Our customers seal stainless canisters that nobody may stand near while they are welded. We want to offer a remote TIG welding robot cell: a six-axis arm with its welding kit, on a deck with a canister fixture.

1. Weld the lid seam in one closed pass with filler, at up to 300 A. The canister is 219 mm in diameter and 352 mm tall, with the seam 327 mm above its underside. Wire is 1.0 mm, on standard 300 mm, 15 kg spools.
2. Canisters are loaded and clamped by hand, with the seam no higher than 1.1 m above the floor.
3. The operator watches the arc from outside. A stop button cuts motion and arc, and the arm must not drop if power fails.
4. The same arm carries handling tools: 210 kg at the flange, 3.1 m reach to the wrist centre, all round its foot. Flange: ISO 9409-1-125-6-M10.
5. The torch returns to the seam within ±0.3 mm.
6. Every axis turns at 100°/s or more between jobs.
7. The arm must also fit existing foundations: eight M24 on an 820 mm circle, 10° either side of each diagonal, and two 16 mm pins on that circle, opposite each other.
8. Arms are exchanged by fork truck (tines 150 × 60 mm) without re-teaching: within 0.3 mm sideways at full reach.
9. The deck travels by lorry: at most 2.45 m wide and 4.1 m long. With power source, gas and floor cables, the cell stands on 5.5 × 3 m and weighs at most 4 t.
10. Drives run from our controller cabinet: 400 V three-phase, 13.5 kVA.
11. Grinding dust is everywhere; electrical boxes must keep it out.
12. Volume is 400 cells a year. Works cost is at most €90,000 without the controller.
13. The maker is a machine builder. No single tool may cost over €20,000, and two fitters build each cell.

**Design reasoning**

**What sizes the arm**

1. The torch head weighs little; the 210 kg handling tool sets the loads. At full stretch the flange is 2.99 m from the shoulder, so the tool alone gives 210 × 9.81 × 2.99 = 6.2 kN m. My weight estimates for links, wrist and welding kit add (270 × 0.6 + 190 × 1.55 + 75 × 2.7 + 73) × 9.81 = 7.2 kN m. The shoulder carries about 13.3 kN m.

2. Links of 1,350 and 1,420 mm, with the shoulder 335 mm out and the forearm 115 mm above the elbow, reach 335 + 1,350 + 1,425 = 3,110 mm. The link stops 5° above level, which leaves 3,105 mm.

**Who moves: torch or canister**

3. A turntable would add a driven axis and a 300 A return that has to turn with it. The arm has to be there anyway, so the canister stands still. The flange's axis runs 184 mm from the canister's, so the wrist works between 1.60 and 1.97 m from the arm's vertical axis. The flange turns 365°, which overlaps the seam by 5°.

4. The current leaves through a copper shoe against which a jack bolt presses the canister, and returns on 70 mm² (4.3 A/mm²). None of it crosses a bearing.

**Taking weight off the shoulder**

5. A bought 7 kN m reducer can't hold 13.3 kN m. A counterweight 0.6 m behind the shoulder would need 7,300 / (9.81 × 0.6) = 1,240 kg, which breaks the 4 t limit. A coil spring pulling 30 to 38 kN over 235 mm would have to deflect about 1.1 m, more than the 0.9 m between its pins.

6. An oil cylinder with two 1.4 l gas accumulators does fit. Its Ø63 piston and Ø32 rod give 2,313 mm², or 38 kN at 166 bar. On a 192 mm lever that takes off 7.3 kN m and leaves about 6.0 for the motor.

**Six drives**

7. Cycloidal reducers with their own output bearings join the links directly. The cost aim decides this: no separate main bearings to house and adjust, apart from a steadying one on A5. Rated torques:

| Axis | Needs | Gives |
|---|---|---|
| A1 | inertia about 4,100 kg m² | 4.9 kN m; at its 12.25 peak, full speed in 0.7 s at best |
| A2 | about 6.0 kN m | 6.5 |
| A3 | about 5.0 kN m | 4.9 |
| A4, A5 | 0.44 kN m for 210 kg at the flange | 1.225 |
| A6 | load centre off its axis | 0.784, or 0.38 m at 210 kg |

8. A1 has a spur stage of 17:117 before a hollow reducer, so the harness rises through an 80 mm bore on the axis. Tooth backlash of 0.14 mm at 146 mm radius, divided by 37.34, is 0.05 mm at 2 m.

9. The three wrist motors weigh 9.6 kg each. At the wrist they would add 0.4 kN m to A3, which has nothing to spare. They sit behind the elbow and drive through tubes 1,008 mm long. A steel tube of 30 × 26 would whirl near 4,700 rpm, but A5's motor runs at 6,880, so the tubes are carbon fibre.

10. Brakes close without power. A2's holds 55 × 267 = 14.7 kN m, enough even with the balancer empty.

11. A1 turns ±185°, more than a full circle, so a fixed stop is impossible. A sliding block on two rails trails along between polyurethane rings. A2 and A3 have cast stops with polyurethane buffers: at A2's peak torque, 67 kN on 2,200 mm² is 31 MPa.

**Castings, and what the tool limit asks of them**

12. Base, column, link arm, wrist neck and swing body are sand-cast ductile iron. Forearm and wrist housing are A356, because their weight hangs on A3. At 400 a year patterns pay and dies don't. The column and forearm have cores too involved for affordable core boxes, so these are printed in sand.

13. The link arm is a closed box with 13 mm walls, carried from one side. Static bending in its beam stays under 20 MPa, and the motor cables run inside it.

**Deck, foot and fixture**

14. The deck is 20 mm plate on 160 mm channels, 3,720 × 2,200 mm. Welding distorts it, so the four base pads are faced, bored and tapped afterwards in one setting. Static tipping of about 16 kN m puts some 10 kN on the worst M24. An emergency stop also needs floor anchors, through capped holes in the deck.

15. A round and a flattened pin, 820 mm apart, locate the base. Bolt-on fork slots have 185 × 76 mm windows.

16. The fixture is a Ø273 pipe on a 25 mm foot, with a table and a clamp sleeve. The seam stands 957 mm above the floor.

**Torch head, wire and cables**

17. A tool changer carries a post, a dowelled aluminium block, the torch, a trailing gas shield and a camera that looks into the seam. The wire drum rides on the link arm and the feeder on the forearm, which keeps the last wire run short.

18. The harness is clamped close to A2 and A3, where turning pulls on it least, and hangs in a free loop over each. Welding hoses stay outside, where they can be changed. The two electrical boxes are cast trays with foam gaskets, 3 mm squeezed to 2, and split grommets.

**Making**

- Deck and fixture: S235, sawn and laser-cut, welded, then machined at the pads.
- Castings: sand-cast, then milled and bored.
- A1 gears: 42CrMo4 bought tempered, teeth cut last so that no quench moves them.
- Wrist spur gears: 16MnCr5, hobbed and hardened.
- Shafts and pins: turned. Brackets: laser-cut, some bent.
- Drum: vacuum-formed ABS.
- Bought: motors, reducers, bevel gears, bearings, seals, accumulators, feeder, torch, changer, camera, power source and pendant.

**Assembly and service**

1. Weld and machine the deck; bolt on the fixture.
2. On the bench, join centre gear, A1 reducer, column and base; set them on the pins and add the A1 motor.
3. Fit both reducers to the link arm and screw it to the column; then the A2 motor, forearm and A3 motor.
4. Build the wrist as a closed unit, shimming each bevel gear; screw it on.
5. Slide the drive shafts in through the rear motors' seats. They come out the same way.
6. Pin and charge the balancer, draw in the harness, fill the oil and master each axis on its gauge cartridge.
7. Fit the welding kit. For 210 kg tools, unplug the hoses and undo the boom's four M10 screws; the feeder comes off with it.

**Check against the brief**

1. Seam, current, wire: provided for; weld quality to be tested.
2. Seam height: met, 957 mm. Loading and clamping by hand: provided, over a rim 835 mm up, with three jack bolts and four toggle clamps; the buyer must state the filled canister's weight.
3. Camera, stop button and brakes: provided; the camera's monitor outside isn't in the model yet; the stop chain is to be tested with the cabinet.
4. Reach: met, 3,105 mm. Payload, with its centre at the flange: A2 has about 8% in hand, but A3 is missed by about 2% for continuous holding with the forearm level and the welding kit on. For 210 kg, boom, feeder and hoses therefore come off the forearm: (210 × 1.64 + 75 × 1.35 + 190 × 0.2) × 9.81 = 4.7 kN m; at 3% under A3's rating, that is, like A2's 8%, to be confirmed by weighing the arm. Each 100 mm that the load's centre lies further out adds 0.2 kN m to both, so beyond about 75 mm A3 is missed again: the buyer must say where the tools' centres lie. For short moves A3 has 12.25 kN m, and its brake holds 8.1. All round: A1 turns 370°, but the controller must keep the arm off source and fixture. At full reach the arm lies about 0.98 m above the floor and the source is 1.27 m tall, so there the need is missed until source, gas and fixture are moved away. The A1 reducer's tipping rating is to be confirmed.
5. ±0.3 mm: to be tested.
6. Speed: met with the torch head; the slowest axis does 112°/s. Motor torque falls off at that speed, so lifting 210 kg at full stretch will be slower, and there the need is missed: even without the welding kit's 0.7 kN m, 100°/s would take (6.0 − 0.7) × 1.75 = 9.3 kW from A2's 5.5 kW motor. Question to the buyer: is that slower lift acceptable? Larger motors on A2 and A3 would draw (5.3 + 4.7) × 1.75 = 17.5 kW together, more than the cabinet supplies.
7. Foundation: met, with eight 26 mm holes on 820 mm, 10° either side of each diagonal, and two 16 mm pin holes opposite each other.
8. Exchange: 0.03 mm at each pin, in opposite directions, gives 0.03 × 3,105 / 410 = 0.23 mm at full reach. That leaves A1's zero 0.007 mm at its gauge, 293 mm out, so 0.3 mm isn't shown: each arm's zero must be measured from its pin holes, then tested. Tines: the windows fit their section; on the deck they must reach 1.2 m past its edge, with source and gas moved aside.
9. Deck 3.72 × 2.20 m: met. Floor about 4.9 × 2.6 m: met. Mass about 3.55 t by estimate: to be weighed.
10. Supply: to be tested. The motors add up to 23 kW, so they can't all pull fully at once: the controller must cap their sum.
11. Dust: to be tested.
12. Cost: not costed; prices, and a quote for the dearest tool, are needed before release. Bought reducers, sand castings and plain steel plate serve it.
13. Tools: not costed; patterns, printed cores and one-sided forming moulds keep them small. Building the wrist and link arm on the bench suits two fitters.

Weak spots: the wrist axes are coupled and need correction in the controller, and a buffer hit at speed must be replaced. At full speed A1 carries ½ × 4,100 × 2.15² = 9.5 kJ; its peak torque needs 44° to stop that, and the rings give under 3°. A safe stop from full speed is therefore missed. Safety-rated limits in the cabinet must slow A1, A2 and A3 before their stops; where these limits begin, what speed they leave, and buffers that can take it have to be worked out.

The model that follows has neither such stops nor drives for the faster lift. The limits and stops of A1 to A3, the camera's monitor, the prices and the buyer's answers hold up its release.

design.py (build123d, millimetres) builds the pieces and their assembly, and ends with product, the parts list, where each made piece names the folder of its shop programs. Its other words: bodies: what moves as one, the first standing still; joins: how the copies of a body hold; joints: a tree, each at 0 in the pose drawn; loose: taken away before the rest moves; loops: pins that close a linkage; couples: gears, screws, belts and cables; cables: drawn only; order: each copy with the way it comes from, and how far; show: about six seconds of the product at work; beside: lies by the product; yearly: how many are made in a year; spec: the ratings, loads, sizes and flows of such a product; drives: what moves each axis; tools: tool points with their payload. Part 1 of 6:

FILE: design.py
"""Remote TIG welding cell: a six-axis arm of 210 kg payload and 3.1 m reach, its welding kit, deck and canister fixture."""

import math
from bisect import bisect
from collections import defaultdict
from functools import cache
from itertools import accumulate
from typing import NamedTuple

from build123d import *


# ---------------------------------------------------------------- axes
SHOULDER_X, SHOULDER_Z = 335, 660
LINK_LENGTH = 1350
FOREARM_LENGTH, FOREARM_RISE = 1420, 115
FLANGE_REACH = 215
LINK_ANGLE, FOREARM_ANGLE, TORCH_ANGLE = 134, 5.5, 45
BEAM_HEIGHT, DECK_THICKNESS, PAD_THICKNESS = 160, 20, 25
DECK_TOP = BEAM_HEIGHT + DECK_THICKNESS

ROBOT = Pos(0, 0, DECK_TOP + PAD_THICKNESS)
LINK = ROBOT * Pos(SHOULDER_X, 0, SHOULDER_Z) * Rot(0, -LINK_ANGLE, 0)
ARM = LINK * Pos(LINK_LENGTH, 0, 0) * Rot(0, LINK_ANGLE - FOREARM_ANGLE, 0)
NECK = ARM * Pos(FOREARM_LENGTH, 0, FOREARM_RISE)
SWING = NECK * Rot(0, 90 + FOREARM_ANGLE, 0)
TOOL = SWING * Pos(FLANGE_REACH, 0, 0) * Rot(0, -90, 0) * Rot(0, 0, TORCH_ANGLE)

# ---------------------------------------------------------------- features
PITCH = {3: 0.5, 4: 0.7, 5: 0.8, 6: 1, 8: 1.25, 10: 1.5, 12: 1.75, 14: 2, 16: 2, 18: 2.5, 20: 2.5, 24: 3}
CLEARANCE = {3: 3.4, 4: 4.5, 5: 5.5, 6: 6.6, 8: 9, 10: 11, 12: 13.5, 14: 15.5, 16: 17.5, 24: 26}
HEAD = {3: 5.5, 4: 7, 5: 8.5, 6: 10, 8: 13, 10: 16, 12: 18, 14: 21, 16: 24}  # ISO 4762
DRILL_POINT, JIG_POINT = 140, 118
LEAD_IN = 1  # chamfer at the mouth of a seat
PILOT_PLAY, BODY_PLAY = 0.04, 0.12  # off the diameter of a spigot in a bored, and in a milled seat
SEAT_PLAY = BODY_PLAY - PILOT_PLAY  # on the milled seat of a bought spigot
PRESS, SNUG = 0.03, 0.012  # on the diameter in a pressed hub, and at a bearing's rings
SLIDING = 0.01  # off the diameter of a ground seat that is pushed home by hand
FLOAT = 1  # between the sliding ring of a floating bearing and the end of its seat
UP = (Align.CENTER, Align.CENTER, Align.MIN)
DOWN = (Align.CENTER, Align.CENTER, Align.MAX)


def facing(way, x=0, y=0, z=0):
    """The plane through a point whose normal is the axis named. Its own x is the piece's x, or the piece's y if the normal is along x."""
    normal = Vector(*[(way[1] == axis) * (1 if way[0] == "+" else -1) for axis in "XYZ"])
    return Plane((x, y, z), x_dir=(0, 1, 0) if way[1] == "X" else (1, 0, 0), z_dir=normal)


def polar(radius, angle):
    return radius * math.cos(math.radians(angle)), radius * math.sin(math.radians(angle))


def circle_of(count, radius, start=0):
    return [polar(radius, start + 360 * k / count) for k in range(count)]


def grid(xs, ys):
    return [(x, y) for x in xs for y in ys]


class Holes(NamedTuple):
    """Equal holes in a face whose normal points out of the metal."""
    face: Plane
    spots: list
    d: float
    depth: float
    pitch: float = 0  # of a tapped hole
    blind: bool = False
    sink: tuple = ()  # counterbore: diameter, depth, and how far above the face it starts
    reamed: bool = False
    point: float = DRILL_POINT

    @property
    def drilled(self):
        return self.depth + 3 * self.pitch * self.blind

    def places(self, below=0):
        return [self.face.location * Pos(x, y, -below) for x, y in self.spots]

    def seats(self):
        """Where the heads of its screws bear."""
        return self.places(self.sink[1] if self.sink else 0)


def tapped(face, spots, size, depth, blind=True, pitch=0, point=DRILL_POINT):
    return Holes(face, spots, size, depth, pitch or PITCH[size], blind, point=point)


def clearance(face, spots, size, depth, sunk=0, above=0):
    return Holes(face, spots, CLEARANCE[size], depth, sink=(HEAD[size] + 2, sunk, above) if sunk or above else ())


class Seat(NamedTuple):
    """A machined round face, and the stepped bore in it: (diameter, depth) from the mouth inward."""
    face: Plane
    d: float
    steps: tuple = ()
    above: float = 0  # how far the cut clears the metal over the face


def drill(*patterns):
    """Cuts the holes into the piece being built."""
    for h in patterns:
        core = (h.d - h.pitch) / 2
        side = [(h.sink[0] / 2, h.sink[2]), (h.sink[0] / 2, -h.sink[1]), (h.d / 2, -h.sink[1])] if h.sink else [(h.d / 2, 0)]
        side.append((h.d / 2, -h.depth))
        if h.blind:
            side += [(core, -h.depth), (core, -h.drilled), (0, -h.drilled - core / math.tan(math.radians(h.point / 2)))]
        else:
            side.append((0, -h.depth))
        tool = turned([(0, side[0][1]), *side])
        add([tool.moved(place) for place in h.places()], mode=Mode.SUBTRACT)


def bore(*seats):
    """Cuts the seats into the piece being built."""
    for s in seats:
        side, level = [(0, s.above), (s.d / 2, s.above), (s.d / 2, 0)] if s.above else [(0, 0)], 0
        for d, depth in s.steps:
            side += [(d / 2, -level)] if level else [(d / 2 + LEAD_IN, 0), (d / 2, -LEAD_IN)]
            side.append((d / 2, -depth))
            level = depth
        add(turned([*side, (0, -level)], s.face), mode=Mode.SUBTRACT)


def turned(profile, plane=Plane.XY):
    """The solid of a closed (radius, height) profile about the plane's normal. A third number rounds that corner."""
    profile = [p for p, q in zip(profile, [*profile[1:], profile[0]]) if math.dist(p[:2], q[:2]) > 1e-6]
    with BuildPart(mode=Mode.PRIVATE) as solid:
        with BuildSketch(Plane.XZ):
            add(outline(profile))
        revolve(axis=Axis.Z)
    return solid.part.solid().moved(plane.location)


def outline(corners):
    """A polygon as a sketch. A third number rounds that corner."""
    points = [tuple(p[:2]) for p in corners]
    clockwise = sum((b[0] - a[0]) * (b[1] + a[1]) for a, b in zip(points, [*points[1:], points[0]])) > 0
    with BuildSketch(mode=Mode.PRIVATE) as shape:
        Polygon(*(points[::-1] if clockwise else points), align=None)
        for x, y, radius in (p for p in corners if len(p) > 2):
            fillet(shape.vertices().sort_by_distance((x, y, 0))[0], radius)
    return shape.sketch


def cast_boss(d, height, top, draft=2):
    return turned([(0, 0), (d / 2, 0), (d / 2 + height * math.tan(math.radians(draft)), -height), (0, -height)], top)


def slab(corners, plane, thickness, taper=0):
    """A polygon on a plane, extruded along its normal."""
    with BuildPart(mode=Mode.PRIVATE) as solid:
        with BuildSketch(plane):
            add(outline(corners))
        extrude(amount=thickness, taper=taper)
    return solid.part.solid()


def oblong(x0, x1, y0, y1, radius=0):
    return [(x, y, radius) if radius else (x, y) for x, y in ((x0, y0), (x1, y0), (x1, y1), (x0, y1))]


def ring(inner, outer, z0, z1, plane=Plane.XY):
    """A plain ring or disc, by its diameters."""
    return turned(oblong(inner / 2, outer / 2, z0, z1), plane)


# ---------------------------------------------------------------- sculpted bodies
def section(x, y0, y1, z0, z1, n, taper, slope):
    """The outline across X at x. n: 2 an ellipse, 6 nearly square; taper: how much higher it is at y1 than at y0; slope: the draft from its middle."""
    y, half, mid, edges = (y0 + y1) / 2, (y1 - y0) / 2, (z0 + z1) / 2, []
    for high in (z1 - mid, z0 - mid):
        lean, fine = min(slope * abs(high), 0.6 * half), []
        for k in range(401):
            rise = math.sin(k * math.pi / 400) ** (2 / n) if 0 < k < 400 else 0
            across = math.copysign(abs(math.cos(k * math.pi / 400)) ** (2 / n), 200 - k)
            fine.append(Vector(x, y + (half - lean * rise) * across, mid + high * rise * (1 + taper * (across - 1) / 2)))
        run = [0, *accumulate((b - a).length for a, b in zip(fine, fine[1:]))]
        spots = [(bisect(run, s := run[-1] * k / 16) - 1, s) for k in range(1, 16)]
        points = [fine[0], *(fine[i] + (fine[i + 1] - fine[i]) * ((s - run[i]) / (run[i + 1] - run[i])) for i, s in spots), fine[-1]]
        ways = [Vector(0, -lean, way * high).normalized() * (run[-1] / 16) for way in (1, -1)]
        edges.append(Edge.make_spline(points, ways, parameters=list(range(17)), scale=False))
    return Wire(edges)


def even(rows, count):
    """Rows at even steps, on curves that pass through the given ones and never overshoot them."""
    steps = [math.hypot(b[0] - a[0], max(abs(v - u) for u, v in zip(a[1:5], b[1:5]))) for a, b in zip(rows, rows[1:])]
    rates = [[(v - u) / h for u, v in zip(a, b)] for a, b, h in zip(rows, rows[1:], steps)]
    slopes = [rates[0], *([2 * p * q / (p + q) if p * q > 0 else 0 for p, q in zip(a, b)] for a, b in zip(rates, rates[1:])), rates[-1]]
    for i in range(count):
        s, k = i * sum(steps) / (count - 1), 0
        while k < len(steps) - 1 and s > steps[k]:
            s, k = s - steps[k], k + 1
        t, h = s / steps[k], steps[k]
        yield [(1 + 2 * t) * (1 - t) ** 2 * a + t * (1 - t) ** 2 * h * p + t * t * (3 - 2 * t) * b + t * t * (t - 1) * h * q
               for a, b, p, q in zip(rows[k], rows[k + 1], slopes[k], slopes[k + 1])]


def sculpted(rows, count, at=Plane.XY, draft=0):
    """A smooth solid along the plane's X through rows (x, y0, y1, z0, z1, n, taper)."""
    return Solid.make_loft([at * section(*row, math.tan(math.radians(draft))) for row in even(rows, count)])


def straight_core(rows, radius):
    """A hollow with rounded corners that runs straight from row to row."""
    sections = [[(y0, z0 + taper * (z1 - z0) / 2), (y1, z0), (y1, z1), (y0, z1 - taper * (z1 - z0) / 2)] for _, y0, y1, z0, z1, _, taper in rows]
    return Solid.make_loft([Plane.YZ.offset(row[0]) * outline([(*corner, radius) for corner in corners]).wire() for row, corners in zip(rows, sections)], ruled=True)


def inside(rows, wall):
    """The rows of the room that leaves this wall."""
    def slope(k, i):
        a, b = rows[max(k - 1, 0)], rows[min(k + 1, len(rows) - 1)]
        return (b[i] - a[i]) / (b[0] - a[0])
    return [(r[0], *(r[i] + wall * math.hypot(1, slope(k, i)) * (1 if i % 2 else -1) for i in range(1, 5)), *r[5:]) for k, r in enumerate(rows)]


UPRIGHT = Plane((0, 0, 0), x_dir=(0, 0, 1), z_dir=(0, 1, 0))  # rows are z, x0, x1, y0, y1
SIDEWAYS = Plane((0, 0, 0), x_dir=(1, 0, 0), z_dir=(0, -1, 0))  # rows are x, z0, z1, -y1, -y0


# ---------------------------------------------------------------- shared shapes
BEND_RADIUS = 1.25  # inside, in thicknesses
BACKLASH = 0.07  # off the thickness of each tooth
SPLINE_TEETH, SPLINE_PLAY, SPLINE_MINOR = 16, 0.02, 0.8  # involute splines; the last is what a socket's bore is under the pitch circle, in modules
CLIPS = {20: (19, 1.2, 26), 25: (23.9, 1.2, 30), 40: (37.5, 1.75, 50), 45: (42.5, 1.75, 54), 62: (59, 2, 72)}  # DIN 471 by shaft: groove, thickness, outside
BORE_CLIPS = {42: (44.5, 1.75, 36), 47: (49.5, 1.75, 41), 52: (55, 2, 46), 62: (65, 2, 55)}  # DIN 472 by bore: groove, thickness, inside
GROOVE_PLAY = 0.1
CORD, GROOVE_DEPTH, GROOVE_WIDTH = 3, 2.3, 4.2  # O-rings
RING_LEAD_IN, RING_LEAD_ANGLE, BACK_UP = 3, 20, 1.3  # the cone on which one enters a bore (ISO 3601-2), and the room of a back-up ring
KEY_LENGTH, KEY_HEIGHT, KEY_DEPTH = 14, 5, 3  # DIN 6885


class Fold(NamedTuple):
    """Bent sheet: its section lies left of a path on a plane, and runs along that plane's normal."""
    path: list
    thickness: float
    plane: Plane
    span: tuple


def folded(fold):
    path, t = [Vector(p) for p in fold.path], fold.thickness
    ways = [(b - a).normalized() for a, b in zip(path, path[1:])]
    lefts = [Vector(-w.Y, w.X) * t for w in ways]
    near, far = [fold.path[0]], [tuple(path[0] + lefts[0])[:2]]
    for k, corner in enumerate(path[1:-1]):
        to_left = ways[k].cross(ways[k + 1]).Z > 0
        near.append((corner.X, corner.Y, (BEND_RADIUS + to_left) * t))
        far.append((*tuple(corner + lefts[k] + lefts[k + 1])[:2], (BEND_RADIUS + (not to_left)) * t))
    return slab([*near, fold.path[-1], tuple(path[-1] + lefts[-1])[:2], *far[::-1]], fold.plane.offset(fold.span[0]), fold.span[1] - fold.span[0])


def swept(corners, angles, plane):
    """A (radius, height) section on a plane, between two angles about its normal."""
    with BuildPart(mode=Mode.PRIVATE) as solid:
        with BuildSketch(plane.location * Rot(0, 0, angles[0]) * Rot(90, 0, 0)):
            add(outline(corners))
        revolve(axis=Axis(plane.origin, plane.z_dir), revolution_arc=angles[1] - angles[0])
    return solid.part.solid()


def sector(inner, outer, angles, plane, thickness):
    """A piece of a ring on a plane, between two angles."""
    return swept(oblong(inner, outer, 0, thickness, 3), angles, plane)


def hexagon(across):
    return circle_of(6, across / math.sqrt(3))


class Teeth(NamedTuple):
    """Involute spur teeth, 20 degrees."""
    module: float
    count: int
    z0: float
    z1: float
    backlash: float = BACKLASH

    @property
    def radius(self):
        return self.module * self.count / 2

    @property
    def tip(self):
        return self.radius + self.module


def toothed(teeth, proud=0):
    """The toothed disc, with a tooth on +x. proud: what its tips stand beyond the usual."""
    base, root, tip = teeth.radius * math.cos(math.radians(20)), teeth.radius - 1.25 * teeth.module, teeth.tip + proud
    roll = lambda r: math.degrees(math.tan(math.acos(base / r)) - math.acos(base / r))
    half = lambda r: math.degrees((math.pi * teeth.module - 2 * teeth.backlash) / 4 / teeth.radius) + roll(teeth.radius) - roll(r)
    low = max(base + 0.01, teeth.radius - 0.85 * teeth.module)
    flank = [(root, min(half(low) + math.degrees(0.36 * teeth.module / root), 178 / teeth.count)), (root + 0.13 * teeth.module, half(low) + math.degrees(0.12 * teeth.module / root)),
             *[(r, half(r)) for r in (low, teeth.radius, tip)]]
    rise, fall = [polar(r, -a) for r, a in flank], [polar(r, a) for r, a in flank]
    tooth = [Edge.make_three_point_arc(*points) for points in (rise[:3], rise[2:], (rise[-1], (tip, 0), fall[-1]), fall[:1:-1], fall[2::-1])]
    tooth.append(Edge.make_line(fall[0], polar(root, 360 / teeth.count - flank[0][1])))
    with BuildPart(mode=Mode.PRIVATE) as solid:
        with BuildSketch(Plane.XY.offset(teeth.z0)):
            make_face([edge.rotate(Axis.Z, 360 * k / teeth.count) for k in range(teeth.count) for edge in tooth])
        extrude(amount=teeth.z1 - teeth.z0)
    return solid.part.solid()


def cut_teeth(*rims):
    """Cuts the gaps between the teeth into the blank being built."""
    add([ring(0, 2 * teeth.tip + 2, teeth.z0, teeth.z1) - toothed(teeth) for teeth in rims], mode=Mode.SUBTRACT)


def spline(module, z0, z1):
    return Teeth(module, SPLINE_TEETH, z0, z1, SPLINE_PLAY)


def socket_bore(module):
    return (SPLINE_TEETH - SPLINE_MINOR) * module


def socket_mouth(module):
    return (SPLINE_TEETH + 3) * module


def spline_room(module, z0, z1):
    """What a splined socket leaves free."""
    return toothed(Teeth(module, SPLINE_TEETH, z0, z1, 0), 0.15 * module) + ring(0, socket_bore(module), z0, z1)


def spline_socket(module, z, depth):
    """Cuts a splined socket with its lead-in into the lower end of the shaft being built."""
    add(spline_room(module, z, z + depth), mode=Mode.SUBTRACT)
    add(turned([(0, z), (socket_mouth(module) / 2, z), (0, z + socket_mouth(module) / 2)]), mode=Mode.SUBTRACT)


def in_mesh(pinion, wheel, bearing):
    """How far a pinion is turned to mesh with an unturned wheel, seen from which it lies at this angle."""
    return (bearing + 180 - 180 / pinion.count + bearing * wheel.count / pinion.count) % (360 / pinion.count)


class Bevel(NamedTuple):
    """A straight bevel gear, 20 degrees, for shafts at a right angle. Its apex is the origin, and a gap lies on +x."""
    module: float
    count: int
    mate: int
    bore: float
    hub: float
    back: float  # from the apex to the shoulder that it is shimmed from


BEVEL_TOE = 0.72  # where the teeth begin, of the cone's length
# Each bevel gear has a shim, which is picked in steps of 0.05 for its mounting distance as measured in the wrist, and then proved by backlash and contact mark
SHIM, SHIMS = 1, {15: 21, 20: 28, 25: 35, 30: 42, 35: 52}  # by bore: outside


class Keyseat(NamedTuple):
    """A key's pocket on the +x side of a shaft along z."""
    shaft: float
    z: float

    @property
    def width(self):
        return 5 if self.shaft <= 25 else 8

    @property
    def face(self):
        return Plane((self.shaft / 2, 0, self.z), x_dir=(0, 0, 1), z_dir=(1, 0, 0))

    @property
    def place(self):
        return self.face.location * Pos(0, 0, -KEY_DEPTH)


def key_shape(width, height):
    with BuildPart(mode=Mode.PRIVATE) as solid:
        with BuildSketch():
            SlotOverall(KEY_LENGTH, width)
        extrude(amount=height)
    return solid.part.solid()


def keyseats(*seats):
    add([key_shape(seat.width, KEY_HEIGHT).moved(seat.place) for seat in seats], mode=Mode.SUBTRACT)


def keyway_top(shaft):
    return shaft / 2 + KEY_HEIGHT - KEY_DEPTH + 0.3


def keyway(shaft, z0, z1):
    width = Keyseat(shaft, 0).width
    add(slab(oblong(0, keyway_top(shaft), -width / 2, width / 2), Plane.XY.offset(z0), z1 - z0), mode=Mode.SUBTRACT)


class Round(NamedTuple):
    """A turned piece about z. outside and inside: (radius, z) from the lower end up; grooves: (root diameter, z0, z1), in the bore if the root lies nearer to it than to the outside."""
    outside: list
    inside: list = ()
    grooves: list = ()
    threads: list = ()  # diameter, pitch, from, to, male


def steps(start, *lengths, chamfer=0.5, hollow=False):
    """The side of a stepped shaft or bore from z = start: (diameter, up to z), with a chamfer at each end."""
    side, z = [], start
    for d, end in lengths:
        side += [(d / 2, z), (d / 2, end)]
        z = end
    (r0, z0), (r1, z1), out = side[0], side[-1], chamfer if hollow else -chamfer
    return [*([(r0 + out, z0), (r0, z0 + chamfer)] if r0 and chamfer else side[:1]), *side[1:-1], *([(r1, z1 - chamfer), (r1 + out, z1)] if r1 and chamfer else side[-1:])]


def bores(start, *lengths, chamfer=0.5):
    return steps(start, *lengths, chamfer=chamfer, hollow=True)


def eased(side, z, size, hollow=False):
    """The side of a shaft or bore with a lead-in on the edge of its step at z."""
    k = next(i for i, (_, height) in enumerate(side) if height == z)
    (before, _), (after, _), inward = side[k], side[k + 1], size if hollow else -size
    edge = [(before, z), (after + inward, z), (after, z + size)] if (after > before) != hollow else [(before, z - size), (before + inward, z), (after, z)]
    return [*side[:k], *edge, *side[k + 2:]]


def o_ring_groove(d, z, way=-1, backed=0):
    """The groove for an O-ring about z, in a shaft or, for +1, in a bore. backed: +1 or -1, the side on which a back-up ring lies."""
    return d + 2 * way * GROOVE_DEPTH, z - GROOVE_WIDTH / 2 - BACK_UP * (backed < 0), z + GROOVE_WIDTH / 2 + BACK_UP * (backed > 0)


def ring_lead_in(face, d):
    """Cuts an O-ring's lead-in into the mouth of a bore of the piece being built."""
    flare = RING_LEAD_IN * math.tan(math.radians(RING_LEAD_ANGLE))
    add(turned([(0, 0), (d / 2 + flare, 0), (d / 2, -RING_LEAD_IN), (0, -RING_LEAD_IN)], face), mode=Mode.SUBTRACT)


def radius_at(side, z):
    return next((a[0] for a, b in zip(side, side[1:]) if a[1] <= z < b[1]), 0)


def clip_groove(shaft, z, way):
    """The groove of a circlip that bears at z and lies to that side of it."""
    root, thickness, _ = CLIPS[shaft]
    return root, *sorted((z, z + way * (thickness + GROOVE_PLAY)))


def bore_clip_groove(bore_d, z, way):
    root, thickness, _ = BORE_CLIPS[bore_d]
    return root, *sorted((z, z + way * (thickness + 0.15)))


def turn(piece):
    """Revolves the piece being built, and cuts its grooves."""
    inner = list(piece.inside) or [(0, piece.outside[0][1]), (0, piece.outside[-1][1])]
    add(turned([*piece.outside, *inner[::-1]]))
    for root, z0, z1 in piece.grooves:
        outer, bore_radius = radius_at(piece.outside, z0), radius_at(piece.inside, z0)
        add(ring(*((root, 2 * outer + 1) if outer - root / 2 < root / 2 - bore_radius else (0, root)), z0, z1), mode=Mode.SUBTRACT)


def make_turned(piece, *holes):
    with BuildPart() as part:
        turn(piece)
        drill(*holes)
    return part.part


def make_plate(corners, thickness, *holes):
    with BuildPart() as plate:
        with BuildSketch():
            add(outline(corners))
        extrude(amount=thickness)
        drill(*holes)
    return plate.part


def make_ring(inner, outer, height, *holes):
    with BuildPart() as part:
        with BuildSketch():
            Circle(outer / 2)
            Circle(inner / 2, mode=Mode.SUBTRACT)
        extrude(amount=height)
        drill(*holes)
    return part.part


# ---------------------------------------------------------------- motors and reducers: catalogue sizes
class Motor(NamedTuple):
    """A servo motor. Its flange face is z = 0 and its body lies toward +z."""
    square: float
    length: float
    spigot: float
    bolt_circle: float
    screw: int
    flange: float
    shaft: float
    spline: float  # the module of the socket in its shaft
    socket_depth: float

    def spots(self, x=0, y=0):
        return [(x + u, y + v) for u, v in circle_of(4, self.bolt_circle / 2, 45)]


MAIN_MOTOR = Motor(190, 245, 180, 215, 12, 16, 45, 1.5, 32)
ELBOW_MOTOR = Motor(155, 205, 130, 165, 10, 14, 40, 1.25, 30)
WRIST_MOTOR = Motor(120, 215, 110, 130, 8, 12, 25, 1, 30)
SPIGOT_HEIGHT, SPIGOT_RECESS, PLUG_HEIGHT = 4, 5, 30
DRAW_GRIP = 85  # of the screw that draws a pinion or an input gear into its motor's shaft


class Reducer(NamedTuple):
    """A two-stage cycloidal reducer. Its carrier's face is z = 0 and its body lies toward +z."""
    length: float
    body: float
    flange: float
    flange_from: float
    flange_to: float
    case_screws: tuple  # count, radius, size, first angle
    carrier: float
    carrier_screws: tuple
    pilot: float
    bore: float
    case_from: float = 6
    journal: tuple = ()  # the bearings of its input shaft: bore, outside, width
    journals_at: tuple = ()

    @property
    def case_spots(self):
        count, radius, _, start = self.case_screws
        return circle_of(count, radius, start)

    @property
    def carrier_spots(self):
        count, radius, _, start = self.carrier_screws
        return circle_of(count, radius, start)


A1_REDUCER = Reducer(135, 410, 510, 17, 33, (18, 232, 14, 10), 320, (12, 125, 16, 15), 190, 132, 6, (110, 140, 16), (20,))
A2_REDUCER = Reducer(145, 330, 394, 6, 30, (20, 181, 14, 9), 270, (12, 112, 16, 0), 160, 43)
A3_REDUCER = Reducer(118, 270, 326, 6, 28, (18, 149, 12, 0), 216, (18, 85, 14, 10), 120, 31)
A4_REDUCER = Reducer(85, 210, 250, 22, 40, (12, 115, 10, 15), 150, (12, 85, 10, 15), 104, 70, 16)
A5_REDUCER = Reducer(70, 186, 232, 42, 60, (12, 104, 8, 15), 148, (16, 62, 8, 11.25), 104, 36, 4, (30, 55, 13), (-4, 57))
A6_REDUCER = Reducer(60, 140, 196, 4, 52, (12, 87, 8, 15), 116, (12, 50, 8, 15), 60, 23, 4, (17, 40, 12), (-4, 41))
A2_FACE, A3_FACE = 8, -118  # y of these two carriers' faces
PILOT_HEIGHT = 4
END_PLAY = 0.1  # between a shaft's shoulder and a bearing inside a unit


def pilot_seat(unit):
    return unit.pilot + SEAT_PLAY, PILOT_HEIGHT + 1


def spigot_seat(motor):
    return motor.spigot + SEAT_PLAY, SPIGOT_RECESS


def rotor_thread(motor):
    """The tapped centre hole behind the spline."""
    return tapped(facing("-Z", z=motor.socket_depth - SPIGOT_HEIGHT), [(0, 0)], 8, 18)


def motor_layout(motor):
    """Where the front bearing, stator, brake, rear bearing and resolver begin and end."""
    return [(round(a * motor.length), round(b * motor.length)) for a, b in ((0.04, 0.1), (0.17, 0.56), (0.61, 0.74), (0.77, 0.83), (0.87, 0.94))]


def motor_plugs(motor):
    """The power and the resolver plug, on the +y side: x, z, diameter."""
    return [(-0.16 * motor.square, motor.length - 52, 28), (0.16 * motor.square, motor.length - 52, 22)]


def motor_holes(motor):
    return clearance(facing("+Z", z=motor.flange), motor.spots(), motor.screw, motor.flange)


def make_motor_case(motor):
    half, (front, stator, brake, rear, resolver) = motor.square / 2, motor_layout(motor)
    with BuildPart() as case:
        add(slab(oblong(-half, half, -half, half, 12), Plane.XY, motor.flange))
        with BuildSketch(Plane.XY.offset(motor.flange)):
            Rectangle(motor.square - 4, motor.square - 4)
            with Locations(*grid((-half, half), (-half, half))):
                side = motor.square - motor.bolt_circle / math.sqrt(2) + HEAD[motor.screw] + 4
                RectangleRounded(side, side, HEAD[motor.screw] / 2 + 2, mode=Mode.SUBTRACT)
        extrude(amount=motor.length - 26 - motor.flange)
        add(slab([polar(half - 8, 22.5 + 45 * k) for k in range(8)], Plane.XY.offset(motor.length - 26), 26, 4))
        add([ring(0, motor.spigot - PILOT_PLAY, -SPIGOT_HEIGHT, 0), ring(0, 0.25 * motor.square, motor.length, motor.length + 10)])
        add([ring(0, d, half - 4, half + PLUG_HEIGHT, facing("+Y", x, 0, z)) for x, z, d in motor_plugs(motor)])
        room = bores(-SPIGOT_HEIGHT, (motor.shaft + 0.4, front[0]), (1.8 * motor.shaft, front[1] + 4), (0.8 * motor.square, brake[1]), (1.8 * motor.shaft, resolver[1] + 2), chamfer=0)
        add(turned([(0, room[0][1]), *room, (0, room[-1][1])]), mode=Mode.SUBTRACT)
        drill(motor_holes(motor))
    return case.part


def make_motor_rotor(motor):
    front, stator, brake, rear, resolver = motor_layout(motor)
    disc = sum(brake) / 2
    with BuildPart() as rotor:
        turn(Round(steps(-SPIGOT_HEIGHT, (motor.shaft, front[1] + 0.1), (motor.shaft + 5, stator[0] + 8), (0.46 * motor.square, stator[1] - 8), (motor.shaft + 5, disc - 2),
                         (0.6 * motor.square, disc + 2), (motor.shaft + 5, rear[0] - 0.1), (motor.shaft, rear[1] + 2), (0.6 * motor.shaft, resolver[1]))))
        spline_socket(motor.spline, -SPIGOT_HEIGHT, motor.socket_depth)
        drill(rotor_thread(motor))
    return rotor.part


def make_motor_stator(motor):
    (z0, z1), bore_radius, outer = motor_layout(motor)[1], 0.23 * motor.square + 0.7, 0.4 * motor.square
    return make_turned(Round([(outer - 6, z0 - 7), (outer - 6, z0 + 8), (outer, z0 + 8), (outer, z1 - 8), (outer - 6, z1 - 8), (outer - 6, z1 + 7)],
                             [(bore_radius + 4, z0 - 7), (bore_radius + 4, z0 + 8), (bore_radius, z0 + 8), (bore_radius, z1 - 8), (bore_radius + 4, z1 - 8), (bore_radius + 4, z1 + 7)]))


def make_motor_brake(motor):
    z0, z1 = motor_layout(motor)[2]
    disc = (z0 + z1) / 2
    return make_turned(Round(steps(z0, (0.72 * motor.square, z1)), bores(z0, (motor.shaft + 9, disc - 2.2), (0.6 * motor.square + 2, disc + 2.2), (motor.shaft + 9, z1))))


def make_motor_resolver(motor):
    z0, z1 = motor_layout(motor)[4]
    return make_turned(Round(steps(z0, (1.8 * motor.shaft, z1)), bores(z0, (0.6 * motor.shaft + 1, z1))))


def make_motor_bearing(motor):
    z0, z1 = motor_layout(motor)[0]
    return make_ring(motor.shaft + 0.06, 1.8 * motor.shaft, z1 - z0)


def reducer_layout(unit):
    """Where the two main bearings begin, their width, the radius inside the case, and the thickness of a disc."""
    width, first = round(0.14 * unit.length), unit.case_from + round(0.08 * unit.length)
    second = unit.length - round(0.06 * unit.length) - width
    planets_end = min([second, *unit.journals_at[1:]])
    return first, second, width, unit.body / 2 - max(round(0.03 * unit.body), 6), (planets_end - first - width - 2) / 3


def case_rings(unit):
    """Where the O-rings of its case lie. A5 has one in the cheek and one in the dome."""
    return {A5_REDUCER: [unit.flange_from - 12, unit.flange_to + 5], A6_REDUCER: [unit.flange_to + 4]}.get(unit, [unit.flange_to + 12])


def make_reducer_case(unit, *holes):
    first, second, width, room, _ = reducer_layout(unit)
    body = unit.body - BODY_PLAY
    lengths = [(body, unit.flange_from)] * (unit.flange_from > unit.case_from) + [(unit.flange, unit.flange_to), (body, unit.length)]
    grooves = [o_ring_groove(unit.body, z) for z in case_rings(unit)]
    with BuildPart() as case:
        turn(Round(steps(unit.case_from, *lengths, chamfer=1), bores(unit.case_from, (unit.carrier + 0.2, first), (2 * room, second + width), (unit.carrier + 4, unit.length), chamfer=0), grooves))
        drill(*holes)
    return case.part


def crank_circle(unit):
    """The radius on which cranks and posts stand, and their diameter."""
    return round((unit.bore + unit.carrier) / 4), round((unit.carrier - unit.bore) / 6)


def make_reducer_carrier(unit, *holes, output=None, recess=None):
    """Two flanges on three posts, with the three cranks and their planet wheels."""
    first, second, width, room, disc = reducer_layout(unit)
    (radius, post), planets = crank_circle(unit), first + width + 2 * disc + 2
    with BuildPart() as carrier:
        add([ring(unit.bore, unit.pilot - PILOT_PLAY, -PILOT_HEIGHT, 0), ring(unit.bore, unit.carrier, 0, first + width), ring(unit.bore, unit.carrier, second, unit.length)])
        if output:
            add(ring(unit.bore, output[0], 0, output[1]))
        with Locations((0, 0, first + width)), PolarLocations(radius, 6):
            Cylinder(post / 2, second - first - width, align=UP)
        with Locations((0, 0, planets)), PolarLocations(radius, 3):
            Cylinder(min(radius - unit.bore / 2, room - radius - 2, radius - post / 2 - 1), disc, align=UP)
        for z in unit.journals_at:
            add(ring(unit.bore, unit.journal[1] + 8, z, z + unit.journal[2]))
            add(ring(0, unit.journal[1], z, z + unit.journal[2]), mode=Mode.SUBTRACT)
        if recess:
            add(ring(0, *recess), mode=Mode.SUBTRACT)
        if unit is not A5_REDUCER:
            add(ring(unit.pilot + 12, unit.pilot + 12 + 2 * GROOVE_WIDTH, 0, GROOVE_DEPTH), mode=Mode.SUBTRACT)
        drill(*holes)
    return carrier.part


def make_reducer_disc(unit, *holes):
    """A cycloid disc."""
    _, _, _, room, disc = reducer_layout(unit)
    radius, post = crank_circle(unit)
    with BuildPart() as plate:
        with BuildSketch():
            with Locations((0.8, 0)):
                Circle(room - 1)
            Circle(unit.bore / 2 + 2, mode=Mode.SUBTRACT)
            with PolarLocations(radius, 6):
                Circle(post / 2, mode=Mode.SUBTRACT)
        extrude(amount=disc)
        drill(*holes)
    return plate.part


def make_reducer_bearing(unit):
    _, _, width, room, _ = reducer_layout(unit)
    return make_ring(unit.carrier + 0.06, 2 * room, width)


def make_input_bearing(unit):
    bore_d, outside, width = unit.journal
    return make_ring(bore_d + 0.06, outside, width)


def draw_hole(unit, motor, reach):
    """The hole through an input gear, from its far end."""
    length = unit.length - 12 + reach - SPIGOT_HEIGHT + motor.socket_depth - 1
    return clearance(facing("+Z", z=unit.length - 12), [(0, 0)], 8, length, length - DRAW_GRIP)


def make_input_gear(unit, motor, reach):
    """The reducer's input gear. It comes loose, is screwed into the motor's shaft, and goes in with the motor: its teeth pass the lip seal."""
    shoulder, middle = SPIGOT_HEIGHT - reach, unit.length / 2
    with BuildPart() as gear:
        turn(Round(eased(steps(shoulder, (unit.bore - 1, middle), (unit.bore - 3, unit.length - 12), chamfer=1), middle, 0.8)))
        add(toothed(spline(motor.spline, shoulder - motor.socket_depth + 1, shoulder)))
        drill(draw_hole(unit, motor, reach))
    return gear.part


def case_holes(unit, from_flange_end=False, sunk=0):
    face = facing("+Z", z=unit.flange_to) if from_flange_end else facing("-Z", z=unit.flange_from)
    return clearance(face, unit.case_spots, unit.case_screws[2], unit.flange_to - unit.flange_from, sunk)


def carrier_holes(unit, depth):
    return tapped(facing("-Z"), unit.carrier_spots, unit.carrier_screws[2], depth, blind=False)


# ---------------------------------------------------------------- standard parts
BEARINGS = {"6004": (20, 42, 12), "6005": (25, 47, 12), "6205": (25, 52, 15), "61909": (45, 68, 12), "61813": (65, 85, 10), "61822": (110, 140, 16)}
STOCK_BEARINGS = ("6004", "6005", "6205")
NEEDLES = (20, 26, 16)  # HK2016
HEXAGON_HEAD = {12: (18, 7.5), 24: (36, 15)}  # ISO 4017
WASHER, SMALL_WASHER = (25, 44, 4), (8.4, 16, 1.6)  # ISO 7089 M24 and M8
HARD_WASHER = (15, 24, 2.5)  # ISO 7092 M14
FORK_WASHER, END_WASHER = (13, 24, 2.5), (8.4, 23, 4)  # ISO 7089 M12; DIN 6340 M8
BONDED_SEAL = (8.7, 14, 1)  # under the head of an M8 screw
NUT = (12, 18, 10.8)  # ISO 4032: thread, across the flats, height
OIL_PLUG = (16, 1.5, 12, 21)  # DIN 908: thread, pitch, length, collar
TAPER_PLUG = 10  # DIN 906 of the same thread, which seals in it and needs no face: its length
GAUGE, GAUGE_REACH = (8, 1, 24, 44), 47  # a mastering cartridge: thread, pitch, length of thread, length; from its seat to the notch
LIP_SEALS, SEAL_PRESS = {25: (47, 7), 30: (47, 7), 42: (62, 8), 70: (85, 7), 90: (110, 12)}, 0.3  # DIN 3760 by shaft: bore, width
LUGS = {"Earth lug": (8, 2, 9), "Return lug": (12, 4, 17)}  # DIN 46235: screw, thickness of the palm, barrel


def make_screw(size, length):
    with BuildPart() as screw:
        add(turned([(0, -length), (size / 2 - 0.6, -length), (size / 2, 0.6 - length), (size / 2, 0), (HEAD[size] / 2, 0), (HEAD[size] / 2, 0.9 * size), (HEAD[size] / 2 - 0.1 * size, size), (0, size)]))
        add(slab(hexagon(0.8 * size), facing("-Z", z=size), 0.55 * size), mode=Mode.SUBTRACT)
    return screw.part


def make_bolt(size, length):
    with BuildPart() as bolt:
        add(slab(hexagon(HEXAGON_HEAD[size][0]), Plane.XY, HEXAGON_HEAD[size][1]))
        Cylinder(size / 2, length, align=DOWN)
    return bolt.part


def make_countersunk_screw(size, length):
    with BuildPart() as screw:
        add(turned([(0, -length), (size / 2, -length), (size / 2, -0.62 * size), (1.12 * size, 0), (0, 0)]))
        add(slab(hexagon(0.6 * size), facing("-Z"), 0.4 * size), mode=Mode.SUBTRACT)
    return screw.part


def make_lock_nut():
    with BuildPart() as nut:
        add([slab(hexagon(5.5), Plane.XY, 2.4), ring(0, 5.2, 2.4, 4)])
        Hole(1.5)
    return nut.part


def make_nut():
    thread, across, height = NUT
    with BuildPart() as nut:
        add(slab(hexagon(across), Plane.XY, height))
        Hole(thread / 2)
    return nut.part


def make_lug(screw, palm, barrel):
    """A tubular cable lug; its cable leaves along +y."""
    with BuildPart() as lug:
        add(slab(oblong(-screw, screw, -screw, 2 * screw, 3), Plane.XY, palm))
        add(ring(0, barrel, 1.5 * screw, 4 * screw, facing("+Y", z=barrel / 2 + 0.5)))
        drill(clearance(facing("+Z", z=palm), [(0, 0)], screw, palm))
    return lug.part


def make_set_screw(size, length):
    with BuildPart() as screw:
        Cylinder(size / 2, length, align=DOWN)
        add(slab(hexagon(size / 2), facing("-Z"), size / 2), mode=Mode.SUBTRACT)
    return screw.part


def make_bearing_ring(size, outer):
    d, big, width = BEARINGS[size]
    race = d + 0.32 * (big - d)
    with BuildPart() as half:
        add(ring(race + 0.5, big, 0, width) if outer else ring(d, race, 0, width))
        if size not in STOCK_BEARINGS:  # its row of balls
            add(ring(race - 1, d + 0.7 * (big - d) + 0.04 * outer, width / 4 - 0.02 * outer, 3 * width / 4 + 0.02 * outer), mode=Mode.SUBTRACT if outer else Mode.ADD)
    return half.part


def make_lip_seal(shaft):
    """Its open side, which faces the oil, is +z."""
    (bore_d, width), lip = LIP_SEALS[shaft], (shaft - SEAL_PRESS) / 2
    return make_turned(Round(steps(0, (bore_d + SEAL_PRESS, width)), [(lip + 1, 0), (lip, 2), (lip, 3), (bore_d / 2 - 2, 3), (bore_d / 2 - 2, width)]))


def make_o_ring(inner, cord=CORD):
    with BuildPart() as seal:
        Torus((inner + cord) / 2, cord / 2)
    return seal.part


def make_circlip(shaft):
    root, thickness, outer = CLIPS[shaft]
    with BuildPart() as clip:
        with BuildSketch():
            with Locations((0.5, 0)):
                Circle(outer / 2 - 0.5)
            with Locations((-root / 2 - 2, -3.5), (-root / 2 - 2, 3.5)):
                Circle(2.6)
                Circle(0.9, mode=Mode.SUBTRACT)
            Circle(root / 2, mode=Mode.SUBTRACT)
            Rectangle(outer, 2, align=(Align.MAX, Align.CENTER), mode=Mode.SUBTRACT)
        extrude(amount=thickness)
    return clip.part


def make_bore_clip(bore_d):
    root, thickness, inner = BORE_CLIPS[bore_d]
    with BuildPart() as clip:
        with BuildSketch():
            Circle(root / 2)
            Circle(inner / 2, mode=Mode.SUBTRACT)
            with Locations((-inner / 2, -7), (-inner / 2, 7)):
                Circle(3)
                Circle(1.2, mode=Mode.SUBTRACT)
            Rectangle(root, 7, align=(Align.MAX, Align.CENTER), mode=Mode.SUBTRACT)
        extrude(amount=thickness)
    return clip.part


def make_shim(bore_d):
    return make_ring(bore_d + 0.1, SHIMS[bore_d] - 0.1, SHIM)


def make_key(width):
    with BuildPart() as key:
        add(key_shape(width, KEY_HEIGHT))
    return key.part


def make_oil_plug():
    thread, _, length, collar = OIL_PLUG
    with BuildPart() as plug:
        turn(Round(steps(-length, (thread, 0), (collar, 3))))
        add(slab(hexagon(8), facing("-Z", z=3), 6), mode=Mode.SUBTRACT)
    return plug.part


def plug_hole(face, depth, *spots):
    return tapped(face, list(spots) or [(0, 0)], OIL_PLUG[0], depth, False, OIL_PLUG[1])


# Each axis has a gauge cartridge on one link and a notch in the other. A probe screwed to the cartridge pushes its sprung pin out, and the axis
# is at its zero where the pin sinks deepest
def make_gauge_cartridge():
    thread, _, threaded, length = GAUGE
    with BuildPart() as cartridge:
        turn(Round(steps(-length, (thread - 2, -threaded), (thread, 0), (10, 13))))
        add(slab(hexagon(11), Plane.XY, 5))
    return cartridge.part


def gauge_hole(face, depth):
    return tapped(face, [(0, 0)], GAUGE[0], depth, False, GAUGE[1])


def notch(face):
    return Holes(face, [(0, 0)], 4, 1.5, blind=True, point=JIG_POINT)


# The stops of A2 and A3 are cast blocks, which a lug on the link arm meets 2 degrees beyond the range. At a drive's peak torque a buffer bears 68 kN, or 31 MPa on its
# polyurethane. The controller brakes an axis before it gets there; a buffer that is hit at speed is replaced
BUFFER_LENGTH, BUFFER_WIDTH, BUFFER_PLATE, BUFFER_HEIGHT, BUFFER_SPOTS = 64, 38, 6, 20, [(-16, 0), (16, 0)]
BUFFER_OUTLINE = oblong(-BUFFER_LENGTH / 2, BUFFER_LENGTH / 2, -BUFFER_WIDTH / 2, BUFFER_WIDTH / 2, 4)
BUFFER_SCREWS = clearance(facing("+Z", z=BUFFER_PLATE), BUFFER_SPOTS, 6, BUFFER_PLATE)


def stop_plane(angle, way, x=0, z=0):
    """The face of a stop block about an axis along y; its buffer ends at this angle, toward the greater angles or, for -1, the smaller. Its own x is the radius, its own y the piece's."""
    return Plane(Pos(x, 0, z) * Rot(0, -angle, 0) * Pos(0, 0, -way * BUFFER_HEIGHT))


def buffer_holes(plane, way, radius, y, turn=0):
    return tapped(Plane(plane.location * Pos(radius, y) * Rot(90 - 90 * way, 0, 0) * Rot(0, 0, turn)), BUFFER_SPOTS, 6, 16, point=JIG_POINT)


def make_buffer_pad():
    """Bonded to its plate; the screws' heads lie deep in it."""
    height = BUFFER_HEIGHT - BUFFER_PLATE
    return make_plate(BUFFER_OUTLINE, height, Holes(facing("+Z", z=height), BUFFER_SPOTS, HEAD[6] + 2, height))


def flats(across, z0, z1):
    """Cuts a hexagon on the shaft being built."""
    add(ring(0, 2 * across, z0, z1) - slab(hexagon(across), Plane.XY.offset(z0), z1 - z0), mode=Mode.SUBTRACT)


# ---------------------------------------------------------------- deck and fixture
DECK_X, DECK_Y, PLATE_LENGTH, PLATE_WIDTH, SIDE_WIDTH = 850, 90, 1860, 1200, 500  # the middle of the deck; its plates
BEAM_FLANGE, BEAM_WALL = 65, 8  # channel
INNER_BEAMS, OUTER_BEAMS = 545, 1035  # backs of the long beams, from the middle
CROSS_BEAMS = (-1825, -1180, -520, 600, 1300, 1825)
SEAM_SCREWS, SEAM_OFFSET = (-530, 0, 530), 18
FIXTURE_X, TABLE_TOP, TABLE, TABLE_THICKNESS, TABLE_CORNER = 1785, 630, 835, 15, 25
FOOT, FOOT_THICKNESS, FOOT_BOLTS = 850, 25, grid((-290, 290), (-290, 290))
PIPE, PIPE_WALL, SLEEVE_HEIGHT = 273, 12.5, 205
PEDESTAL_HEIGHT = TABLE_TOP - TABLE_THICKNESS - DECK_TOP - FOOT_THICKNESS
GUSSET_THICKNESS, GUSSET = 15, [(0, 0), (190, 0), (190, 45), (75, 150, 60), (75, PEDESTAL_HEIGHT), (0, PEDESTAL_HEIGHT)]
CANISTER, CANISTER_HEIGHT, SEAM_HEIGHT = 219, 352, 327
CANISTER_WAIST, LID, LID_NOTCHES = (215, 218, 272), 211, 6  # diameter, from, to
JACK_HEIGHT, TOGGLE_HEIGHT, TOGGLE_SPOTS = 35, 174, [(-23, 0), (23, 0)]
BOLT_RADIUS, BOLT_SPREAD = 410, 10
PAD = [(335, -110, 10), (400, -205, 10), (462, -195, 10), (520, -70, 150), (520, 70, 150), (462, 195, 10), (400, 205, 10), (335, 110, 10)]
PAD_HOLES = [tapped(facing("+Z", z=PAD_THICKNESS), [polar(BOLT_RADIUS, a) for a in (-BOLT_SPREAD, BOLT_SPREAD)], 24, PAD_THICKNESS, False),
             tapped(facing("+Z", z=PAD_THICKNESS), [(448, -165), (448, 165), (466, 0), (498, 0)], 12, PAD_THICKNESS, False)]
# The four pads are faced, tapped and bored in one setting when the deck is welded. A round and a flattened pin in opposite pads locate the base, to 0.03 at the pins
PAD_ANGLES, LOCATING_PIN, LOCATING_SHANK, TAP_RELIEF = (45, 135, 225, 315), (16, 13), (12, 12), 32  # DIN 6321: diameter and length
PAD_PIN_HOLE = Holes(facing("+Z", z=PAD_THICKNESS), [(BOLT_RADIUS, 0)], LOCATING_SHANK[0], LOCATING_SHANK[1] + 2, reamed=True)
BOLT_SPOTS = [polar(BOLT_RADIUS, angle + a) for angle in PAD_ANGLES for a in (-BOLT_SPREAD, BOLT_SPREAD)]
DECK_RELIEFS = Holes(facing("+Z", z=DECK_THICKNESS), [(DECK_X - x, DECK_Y - y) for x, y in BOLT_SPOTS], TAP_RELIEF, DECK_THICKNESS)  # under the pads, for drill and tap
DECK_PLATE = oblong(0, PLATE_LENGTH, -PLATE_WIDTH / 2, PLATE_WIDTH / 2)
SIDE_PLATE = oblong(0, PLATE_LENGTH, -SIDE_WIDTH / 2, SIDE_WIDTH / 2)
SEAM_HOLES = Holes(facing("+Z", z=DECK_THICKNESS), [(SEAM_OFFSET, y) for y in SEAM_SCREWS], CLEARANCE[8], DECK_THICKNESS)
SEAM_SINK = 17.92  # ISO 10642 M8
# The site's floor anchors, which an emergency stop needs, are drilled, set and tightened from above, through capped holes in plate and upper flange
ANCHOR_X, ANCHOR_OFFSET, ANCHOR_WAY, ANCHOR_CAP = (300, 1560), 30, 34, 10
ANCHOR_HOLES = clearance(facing("-Y", 0, -BEAM_HEIGHT / 2), [(PLATE_LENGTH + side * x, ANCHOR_OFFSET) for side in (-1, 1) for x in ANCHOR_X], 16, BEAM_WALL)
BEAM_ANCHOR_WAYS = Holes(facing("+Y", 0, BEAM_HEIGHT / 2), [(x, -z) for x, z in ANCHOR_HOLES.spots], ANCHOR_WAY, BEAM_WALL)
DECK_ANCHOR_WAYS = Holes(facing("+Z", z=DECK_THICKNESS), grid(ANCHOR_X, (-INNER_BEAMS - ANCHOR_OFFSET, INNER_BEAMS + ANCHOR_OFFSET)), ANCHOR_WAY, DECK_THICKNESS)
SIDE_ANCHOR_WAYS = DECK_ANCHOR_WAYS._replace(spots=grid(ANCHOR_X, [OUTER_BEAMS + ANCHOR_OFFSET - (PLATE_WIDTH + SIDE_WIDTH) / 2]))
FIXTURE_HOLES = tapped(facing("+Z", z=DECK_THICKNESS), [(FIXTURE_X - DECK_X + x, y) for x, y in FOOT_BOLTS], 16, DECK_THICKNESS, False)
SEAM_BEAM_HOLES = tapped(facing("+Y", 0, BEAM_HEIGHT / 2), [(INNER_BEAMS + y, -BEAM_FLANGE / 2 + x) for y in SEAM_SCREWS for x in (-SEAM_OFFSET, SEAM_OFFSET)], 8, BEAM_WALL, False)
FOOT_PLATE = oblong(-FOOT / 2, FOOT / 2, -FOOT / 2, FOOT / 2, 20)
FOOT_HOLES = clearance(facing("+Z", z=FOOT_THICKNESS), FOOT_BOLTS, 16, FOOT_THICKNESS)
# The weld current leaves the canister through a copper shoe, which is screwed into the sleeve in place of the far jack bolt and locked; the near bolt presses the canister on it
SHOE, SHOE_HEAD, SHOE_LENGTH, SHOE_RELIEF = 44, 10, 58, 3  # along z from the canister's wall
RETURN_SHOE = Round(steps(-3, (SHOE, SHOE_HEAD), (NUT[0], SHOE_LENGTH)), grooves=[(9.4, SHOE_HEAD, SHOE_HEAD + SHOE_RELIEF)], threads=[(NUT[0], PITCH[NUT[0]], SHOE_LENGTH, SHOE_HEAD + SHOE_RELIEF, True)])
TABLE_PLATE = [(sx * (TABLE / 2 - TABLE_CORNER * (k == first)), sy * (TABLE / 2 - TABLE_CORNER * (k != first))) for sx, sy, first in ((1, 1, 1), (-1, 1, 0), (-1, -1, 1), (1, -1, 0)) for k in (0, 1)]
TABLE_VENTS = Holes(facing("+Z", z=TABLE_THICKNESS), circle_of(4, 117, 45), 6, TABLE_THICKNESS)  # inside the sleeve: they vent the pedestal while it is welded shut
SLEEVE_EDGE = 0.5  # the mouth, which the hands meet at each canister, is chamfered inside and out
CLAMP_SLEEVE = Round(*[[(r, 0), (r, SLEEVE_HEIGHT - SLEEVE_EDGE), (r + way * SLEEVE_EDGE, SLEEVE_HEIGHT)] for r, way in ((PIPE / 2, -1), (PIPE / 2 - PIPE_WALL, 1))])
SLEEVE_FACES = [facing(way, *polar(PIPE / 2, angle)) for way, angle in (("+X", 0), ("+Y", 90), ("-X", 180), ("-Y", 270))]
JACK_HOLES = [tapped(face.shift_origin(face.origin + Vector(0, 0, JACK_HEIGHT)), [(0, 0)], 12, PIPE_WALL + 1, False) for face in SLEEVE_FACES]
TOGGLE_HOLES = [tapped(face.shift_origin(face.origin + Vector(0, 0, TOGGLE_HEIGHT)), TOGGLE_SPOTS, 6, PIPE_WALL + 3, False) for face in SLEEVE_FACES]
TOGGLE_SCREWS = clearance(facing("+X", PIPE / 2 + 4, 0, TOGGLE_HEIGHT), TOGGLE_SPOTS, 6, 8)
TAPE_WIDTH, TAPES = 145, {540: [(1165, DECK_Y, 90)], 1000: [(1705, 625, 0), (1750, 935, 0)]}  # by length: x, y, angle


def make_beam(length, *holes):
    with BuildPart() as beam:
        with BuildSketch(Plane.YZ):
            Rectangle(BEAM_HEIGHT, BEAM_FLANGE, align=(Align.CENTER, Align.MIN))
            with Locations((0, BEAM_WALL)):
                Rectangle(BEAM_HEIGHT - 2 * BEAM_WALL, BEAM_FLANGE, align=(Align.CENTER, Align.MIN), mode=Mode.SUBTRACT)
        extrude(amount=length)
        drill(*holes)
    return beam.part


def make_deck_plate(*holes):
    with BuildPart() as plate:
        add(slab(DECK_PLATE, Plane.XY, DECK_THICKNESS))
        with Locations(*SEAM_HOLES.places()):
            CounterSinkHole(SEAM_HOLES.d / 2, SEAM_SINK / 2, counter_sink_angle=90)
        drill(DECK_ANCHOR_WAYS, *holes)
    return plate.part


def make_pipe(height):
    with BuildPart() as pipe:
        add(ring(PIPE - 2 * PIPE_WALL, PIPE, 0, height))
    return pipe.part


def make_canister():
    r, (waist, low, high), lid = CANISTER / 2, CANISTER_WAIST, SEAM_HEIGHT + 5
    with BuildPart() as canister:
        turn(Round([(r, 0), (r, low - 2), (waist / 2, low), (waist / 2, high), (r, high + 2), (r, SEAM_HEIGHT - 2), (r - 2, SEAM_HEIGHT), (r, SEAM_HEIGHT + 2), (r, lid), (LID / 2, lid),
                    (LID / 2, CANISTER_HEIGHT - 3), (LID / 2 - 3, CANISTER_HEIGHT)], [(6, 0), (6, 10), (r - 8, 10), (r - 8, SEAM_HEIGHT), (0, SEAM_HEIGHT), (0, CANISTER_HEIGHT)]))  # its purge hole is in the floor
        drill(*[Holes(Plane((x, y, lid + 8), z_dir=(x, y, 0)), [(0, 0)], 10, 4) for x, y in circle_of(LID_NOTCHES, LID / 2, 45)])
    return canister.part


def make_return_shoe():
    with BuildPart() as shoe:
        turn(RETURN_SHOE)
        add(ring(0, CANISTER, -SHOE, SHOE, facing("+Y", z=-CANISTER / 2)), mode=Mode.SUBTRACT)
    return shoe.part

def make_locating_pin(flattened):
    """The flattened one bears only across the line between the two."""
    (head, height), (shank, length) = LOCATING_PIN, LOCATING_SHANK
    with BuildPart() as pin:
        turn(Round(steps(-length, (shank + 0.02, 0), (head - 0.02, height), chamfer=1)))
        if flattened:
            add(slab([(6.5, 0), (2, head / 2), (-2, head / 2), (-6.5, 0), (-2, -head / 2), (2, -head / 2)], Plane.XY, height) + ring(0, head, -length, 0), mode=Mode.INTERSECT)
    return pin.part


def make_toggle_clamp():
    """A hold-down clamp, swung open."""
    with BuildPart() as clamp:
        add(slab(oblong(PIPE / 2 - 5, PIPE / 2 + 4, 148, 200), facing("-Y", 0, 31), 62))
        add(ring(0, PIPE, 140, 210), mode=Mode.SUBTRACT)
        for y in (16, -10):
            add(slab([(PIPE / 2 + 3, 160), (PIPE / 2 + 42, 150, 6), (PIPE / 2 + 36, 196, 8), (PIPE / 2 + 3, 198)], facing("-Y", 0, y), 6))
        add(slab([(PIPE / 2 + 18, 176), (PIPE / 2 + 116, 122), (PIPE / 2 + 124, 136), (PIPE / 2 + 26, 191)], facing("-Y", 0, 10), 20))
        add(slab([(PIPE / 2 + 30, 172), (PIPE / 2 + 52, 122), (PIPE / 2 + 62, 126), (PIPE / 2 + 42, 176)], facing("-Y", 0, 9), 18))
        spindle = Plane((PIPE / 2 + 106, 0, 136), z_dir=(0.3, 0, 1))
        add([ring(0, 8, -42, 60, spindle), ring(0, 20, 60, 72, spindle), ring(0, 15, 12, 20, spindle)])
        drill(TOGGLE_SCREWS)
    return clamp.part


def make_toggle_grip():
    with BuildPart() as grip:
        along = Plane((PIPE / 2 + 57, 0, 124), z_dir=(4, 0, -10))
        add(turned([(0, 0), (8, 0), (11, 40, 60), (9, 78, 6), (0, 78)], along))
        add([turned([(0, z), (12, z, 2.5), (12, z + 6, 2.5), (0, z + 6)], along) for z in range(18, 66, 12)])
    return grip.part


# ---------------------------------------------------------------- what stands by: power source, gas and pendant
SOURCE_AT, SOURCE, SOURCE_WHEELS = (-1480, -310), (440, 640, 1270), 130
GAS_AT, GAS, GAS_HEIGHT = [(-2100, -575), (-2100, -335)], 230, 1400
STRAP_Z, STRAP_WIDTH = 960, 80
PANEL_BOX, LASHINGS = oblong(-SOURCE[1] / 2 + 30, 0, 990, 1190, 10), {"Box lashing": -185, "Side lashing": 260}  # y of the straps over the source's side
PENDANT_AT, PENDANT, SCREEN, STOP_SPOT = (245, -812), (230, 330, 60), (130, 205), (62, 124)
HATCH = (15, 145, 335, 450)  # on the source's front: x and z, from and to


def make_power_source():
    depth, width, height = SOURCE
    with BuildPart() as source:
        add(slab(oblong(-depth / 2, depth / 2, -width / 2, width / 2, 20), Plane.XY.offset(SOURCE_WHEELS), height - SOURCE_WHEELS))
        for x, y in grid((-depth / 2 + 40, depth / 2 - 40), (-width / 2 + 90, width / 2 - 90)):
            add(ring(0, SOURCE_WHEELS + 30, -22, 22, facing("+X", x, y, SOURCE_WHEELS / 2 + 15)))
        add(slab(oblong(-110, 110, 520, 680, 8), facing("-Y", 0, -width / 2), 25))
        add(slab(oblong(GAS_AT[0][0] + GAS / 2 + 2.5 - SOURCE_AT[0], -depth / 2, *[y - SOURCE_AT[1] for _, y in GAS_AT]), Plane.XY.offset(STRAP_Z), STRAP_WIDTH))
        add([ring(0, d, 0, 18, facing("-Y", x, -width / 2 - 25, z)) for x, z, d in ((70, 650, 30), (70, 600, 30), (70, 550, 30), (0, 560, 16), (-50, 560, 16))])
        add([ring(0, 24, 0, 45, facing("-Y", depth / 2 - 50, -width / 2, z)) for z in (930, 1000)])
        add(slab(oblong(width / 2 - 10, width / 2 + 130, 1080, 1260), facing("+X", 60), 150))
        front = facing("-Y", 0, -width / 2)
        add([slab(oblong(-150, HATCH[0] - 15 if HATCH[2] - 20 < z < HATCH[3] else 150, z, z + 14), front, -8) for z in (*range(200, 500, 30), *range(740, 900, 30))], mode=Mode.SUBTRACT)
        add(slab(oblong(*HATCH, 10), front, 6))
        add(slab(oblong(HATCH[0] + 14, HATCH[1] - 14, HATCH[2] + 14, HATCH[3] - 14, 6), front.offset(6), -30), mode=Mode.SUBTRACT)
    return source.part


def make_source_panel():
    depth, width, height = SOURCE
    with BuildPart() as panel:
        add(slab(oblong(-width / 2 + 20, width / 2 - 20, SOURCE_WHEELS + 10, height - 40), facing("+X", depth / 2), 3))
        add(slab(PANEL_BOX, facing("+X", depth / 2 + 3), 90))
        add([ring(0, 12, 0, 3, facing("+X", depth / 2 + 3, y, z)) for y, z in (*grid((-width / 2 + 35, width / 2 - 28), (200, 480, 720, 960, 1215)), (20, 720))])
        add([ring(0, 26, 0, 45, facing("+Y", depth / 2 + 50, 0, z)) for z in (1090, 1150)])
    return panel.part


def make_lashing(y):
    """A ratchet strap over the source's top and down its side, and over the box where it meets it."""
    (depth, _, height), ((_, foot, _), _, (edge, head, _), _) = SOURCE, PANEL_BOX
    side = depth / 2 + 3
    over_box = [(side + 90, head), (side + 90, foot), (side, 560)] if y < edge else []
    inner = [(-depth / 2 + 20, height), (side, height), *over_box, (side, SOURCE_WHEELS + 20)]
    with BuildPart() as strap:
        add(slab([*inner, *[(x + 2, z + 2) for x, z in inner[::-1]]], facing("-Y", 0, y + 12), 24))
        if y < edge:
            add(slab(oblong(side + 1, side + 34, 430, 550, 8), facing("-Y", 0, y + 22), 44))
    return strap.part


def make_cylinder_strap():
    """It holds both gas cylinders to the bracket on the source's side."""
    (x, y0), (_, y1) = GAS_AT
    with BuildPart() as strap:
        with BuildSketch(Plane.XY.offset(STRAP_Z)):
            with Locations((x - SOURCE_AT[0], (y0 + y1) / 2 - SOURCE_AT[1])):
                SlotCenterToCenter(y1 - y0, GAS + 5, rotation=90)
                SlotCenterToCenter(y1 - y0, GAS + 1, rotation=90, mode=Mode.SUBTRACT)
        extrude(amount=STRAP_WIDTH)
    return strap.part


def make_gas_cylinder():
    with BuildPart() as cylinder:
        add(turned([(0, 0), (GAS / 2, 0, 12), (GAS / 2, GAS_HEIGHT - 110, 130), (40, GAS_HEIGHT - 10), (40, GAS_HEIGHT + 20), (18, GAS_HEIGHT + 20), (18, GAS_HEIGHT + 110), (36, GAS_HEIGHT + 110), (36, GAS_HEIGHT + 130), (0, GAS_HEIGHT + 130)]))
        add([ring(0, 22, 0, 110, facing("-Y", 0, 0, GAS_HEIGHT + 65)), ring(0, 56, -20, 25, facing("+X", 0, -120, GAS_HEIGHT + 65))])
        add(slab([(30, GAS_HEIGHT), (86, GAS_HEIGHT + 30, 30), (86, GAS_HEIGHT + 118, 8), (56, GAS_HEIGHT + 118), (56, GAS_HEIGHT + 104), (72, GAS_HEIGHT + 104), (72, GAS_HEIGHT + 40, 16), (30, GAS_HEIGHT + 18)], facing("+X", -25), 50))  # the valve's guard
    return cylinder.part
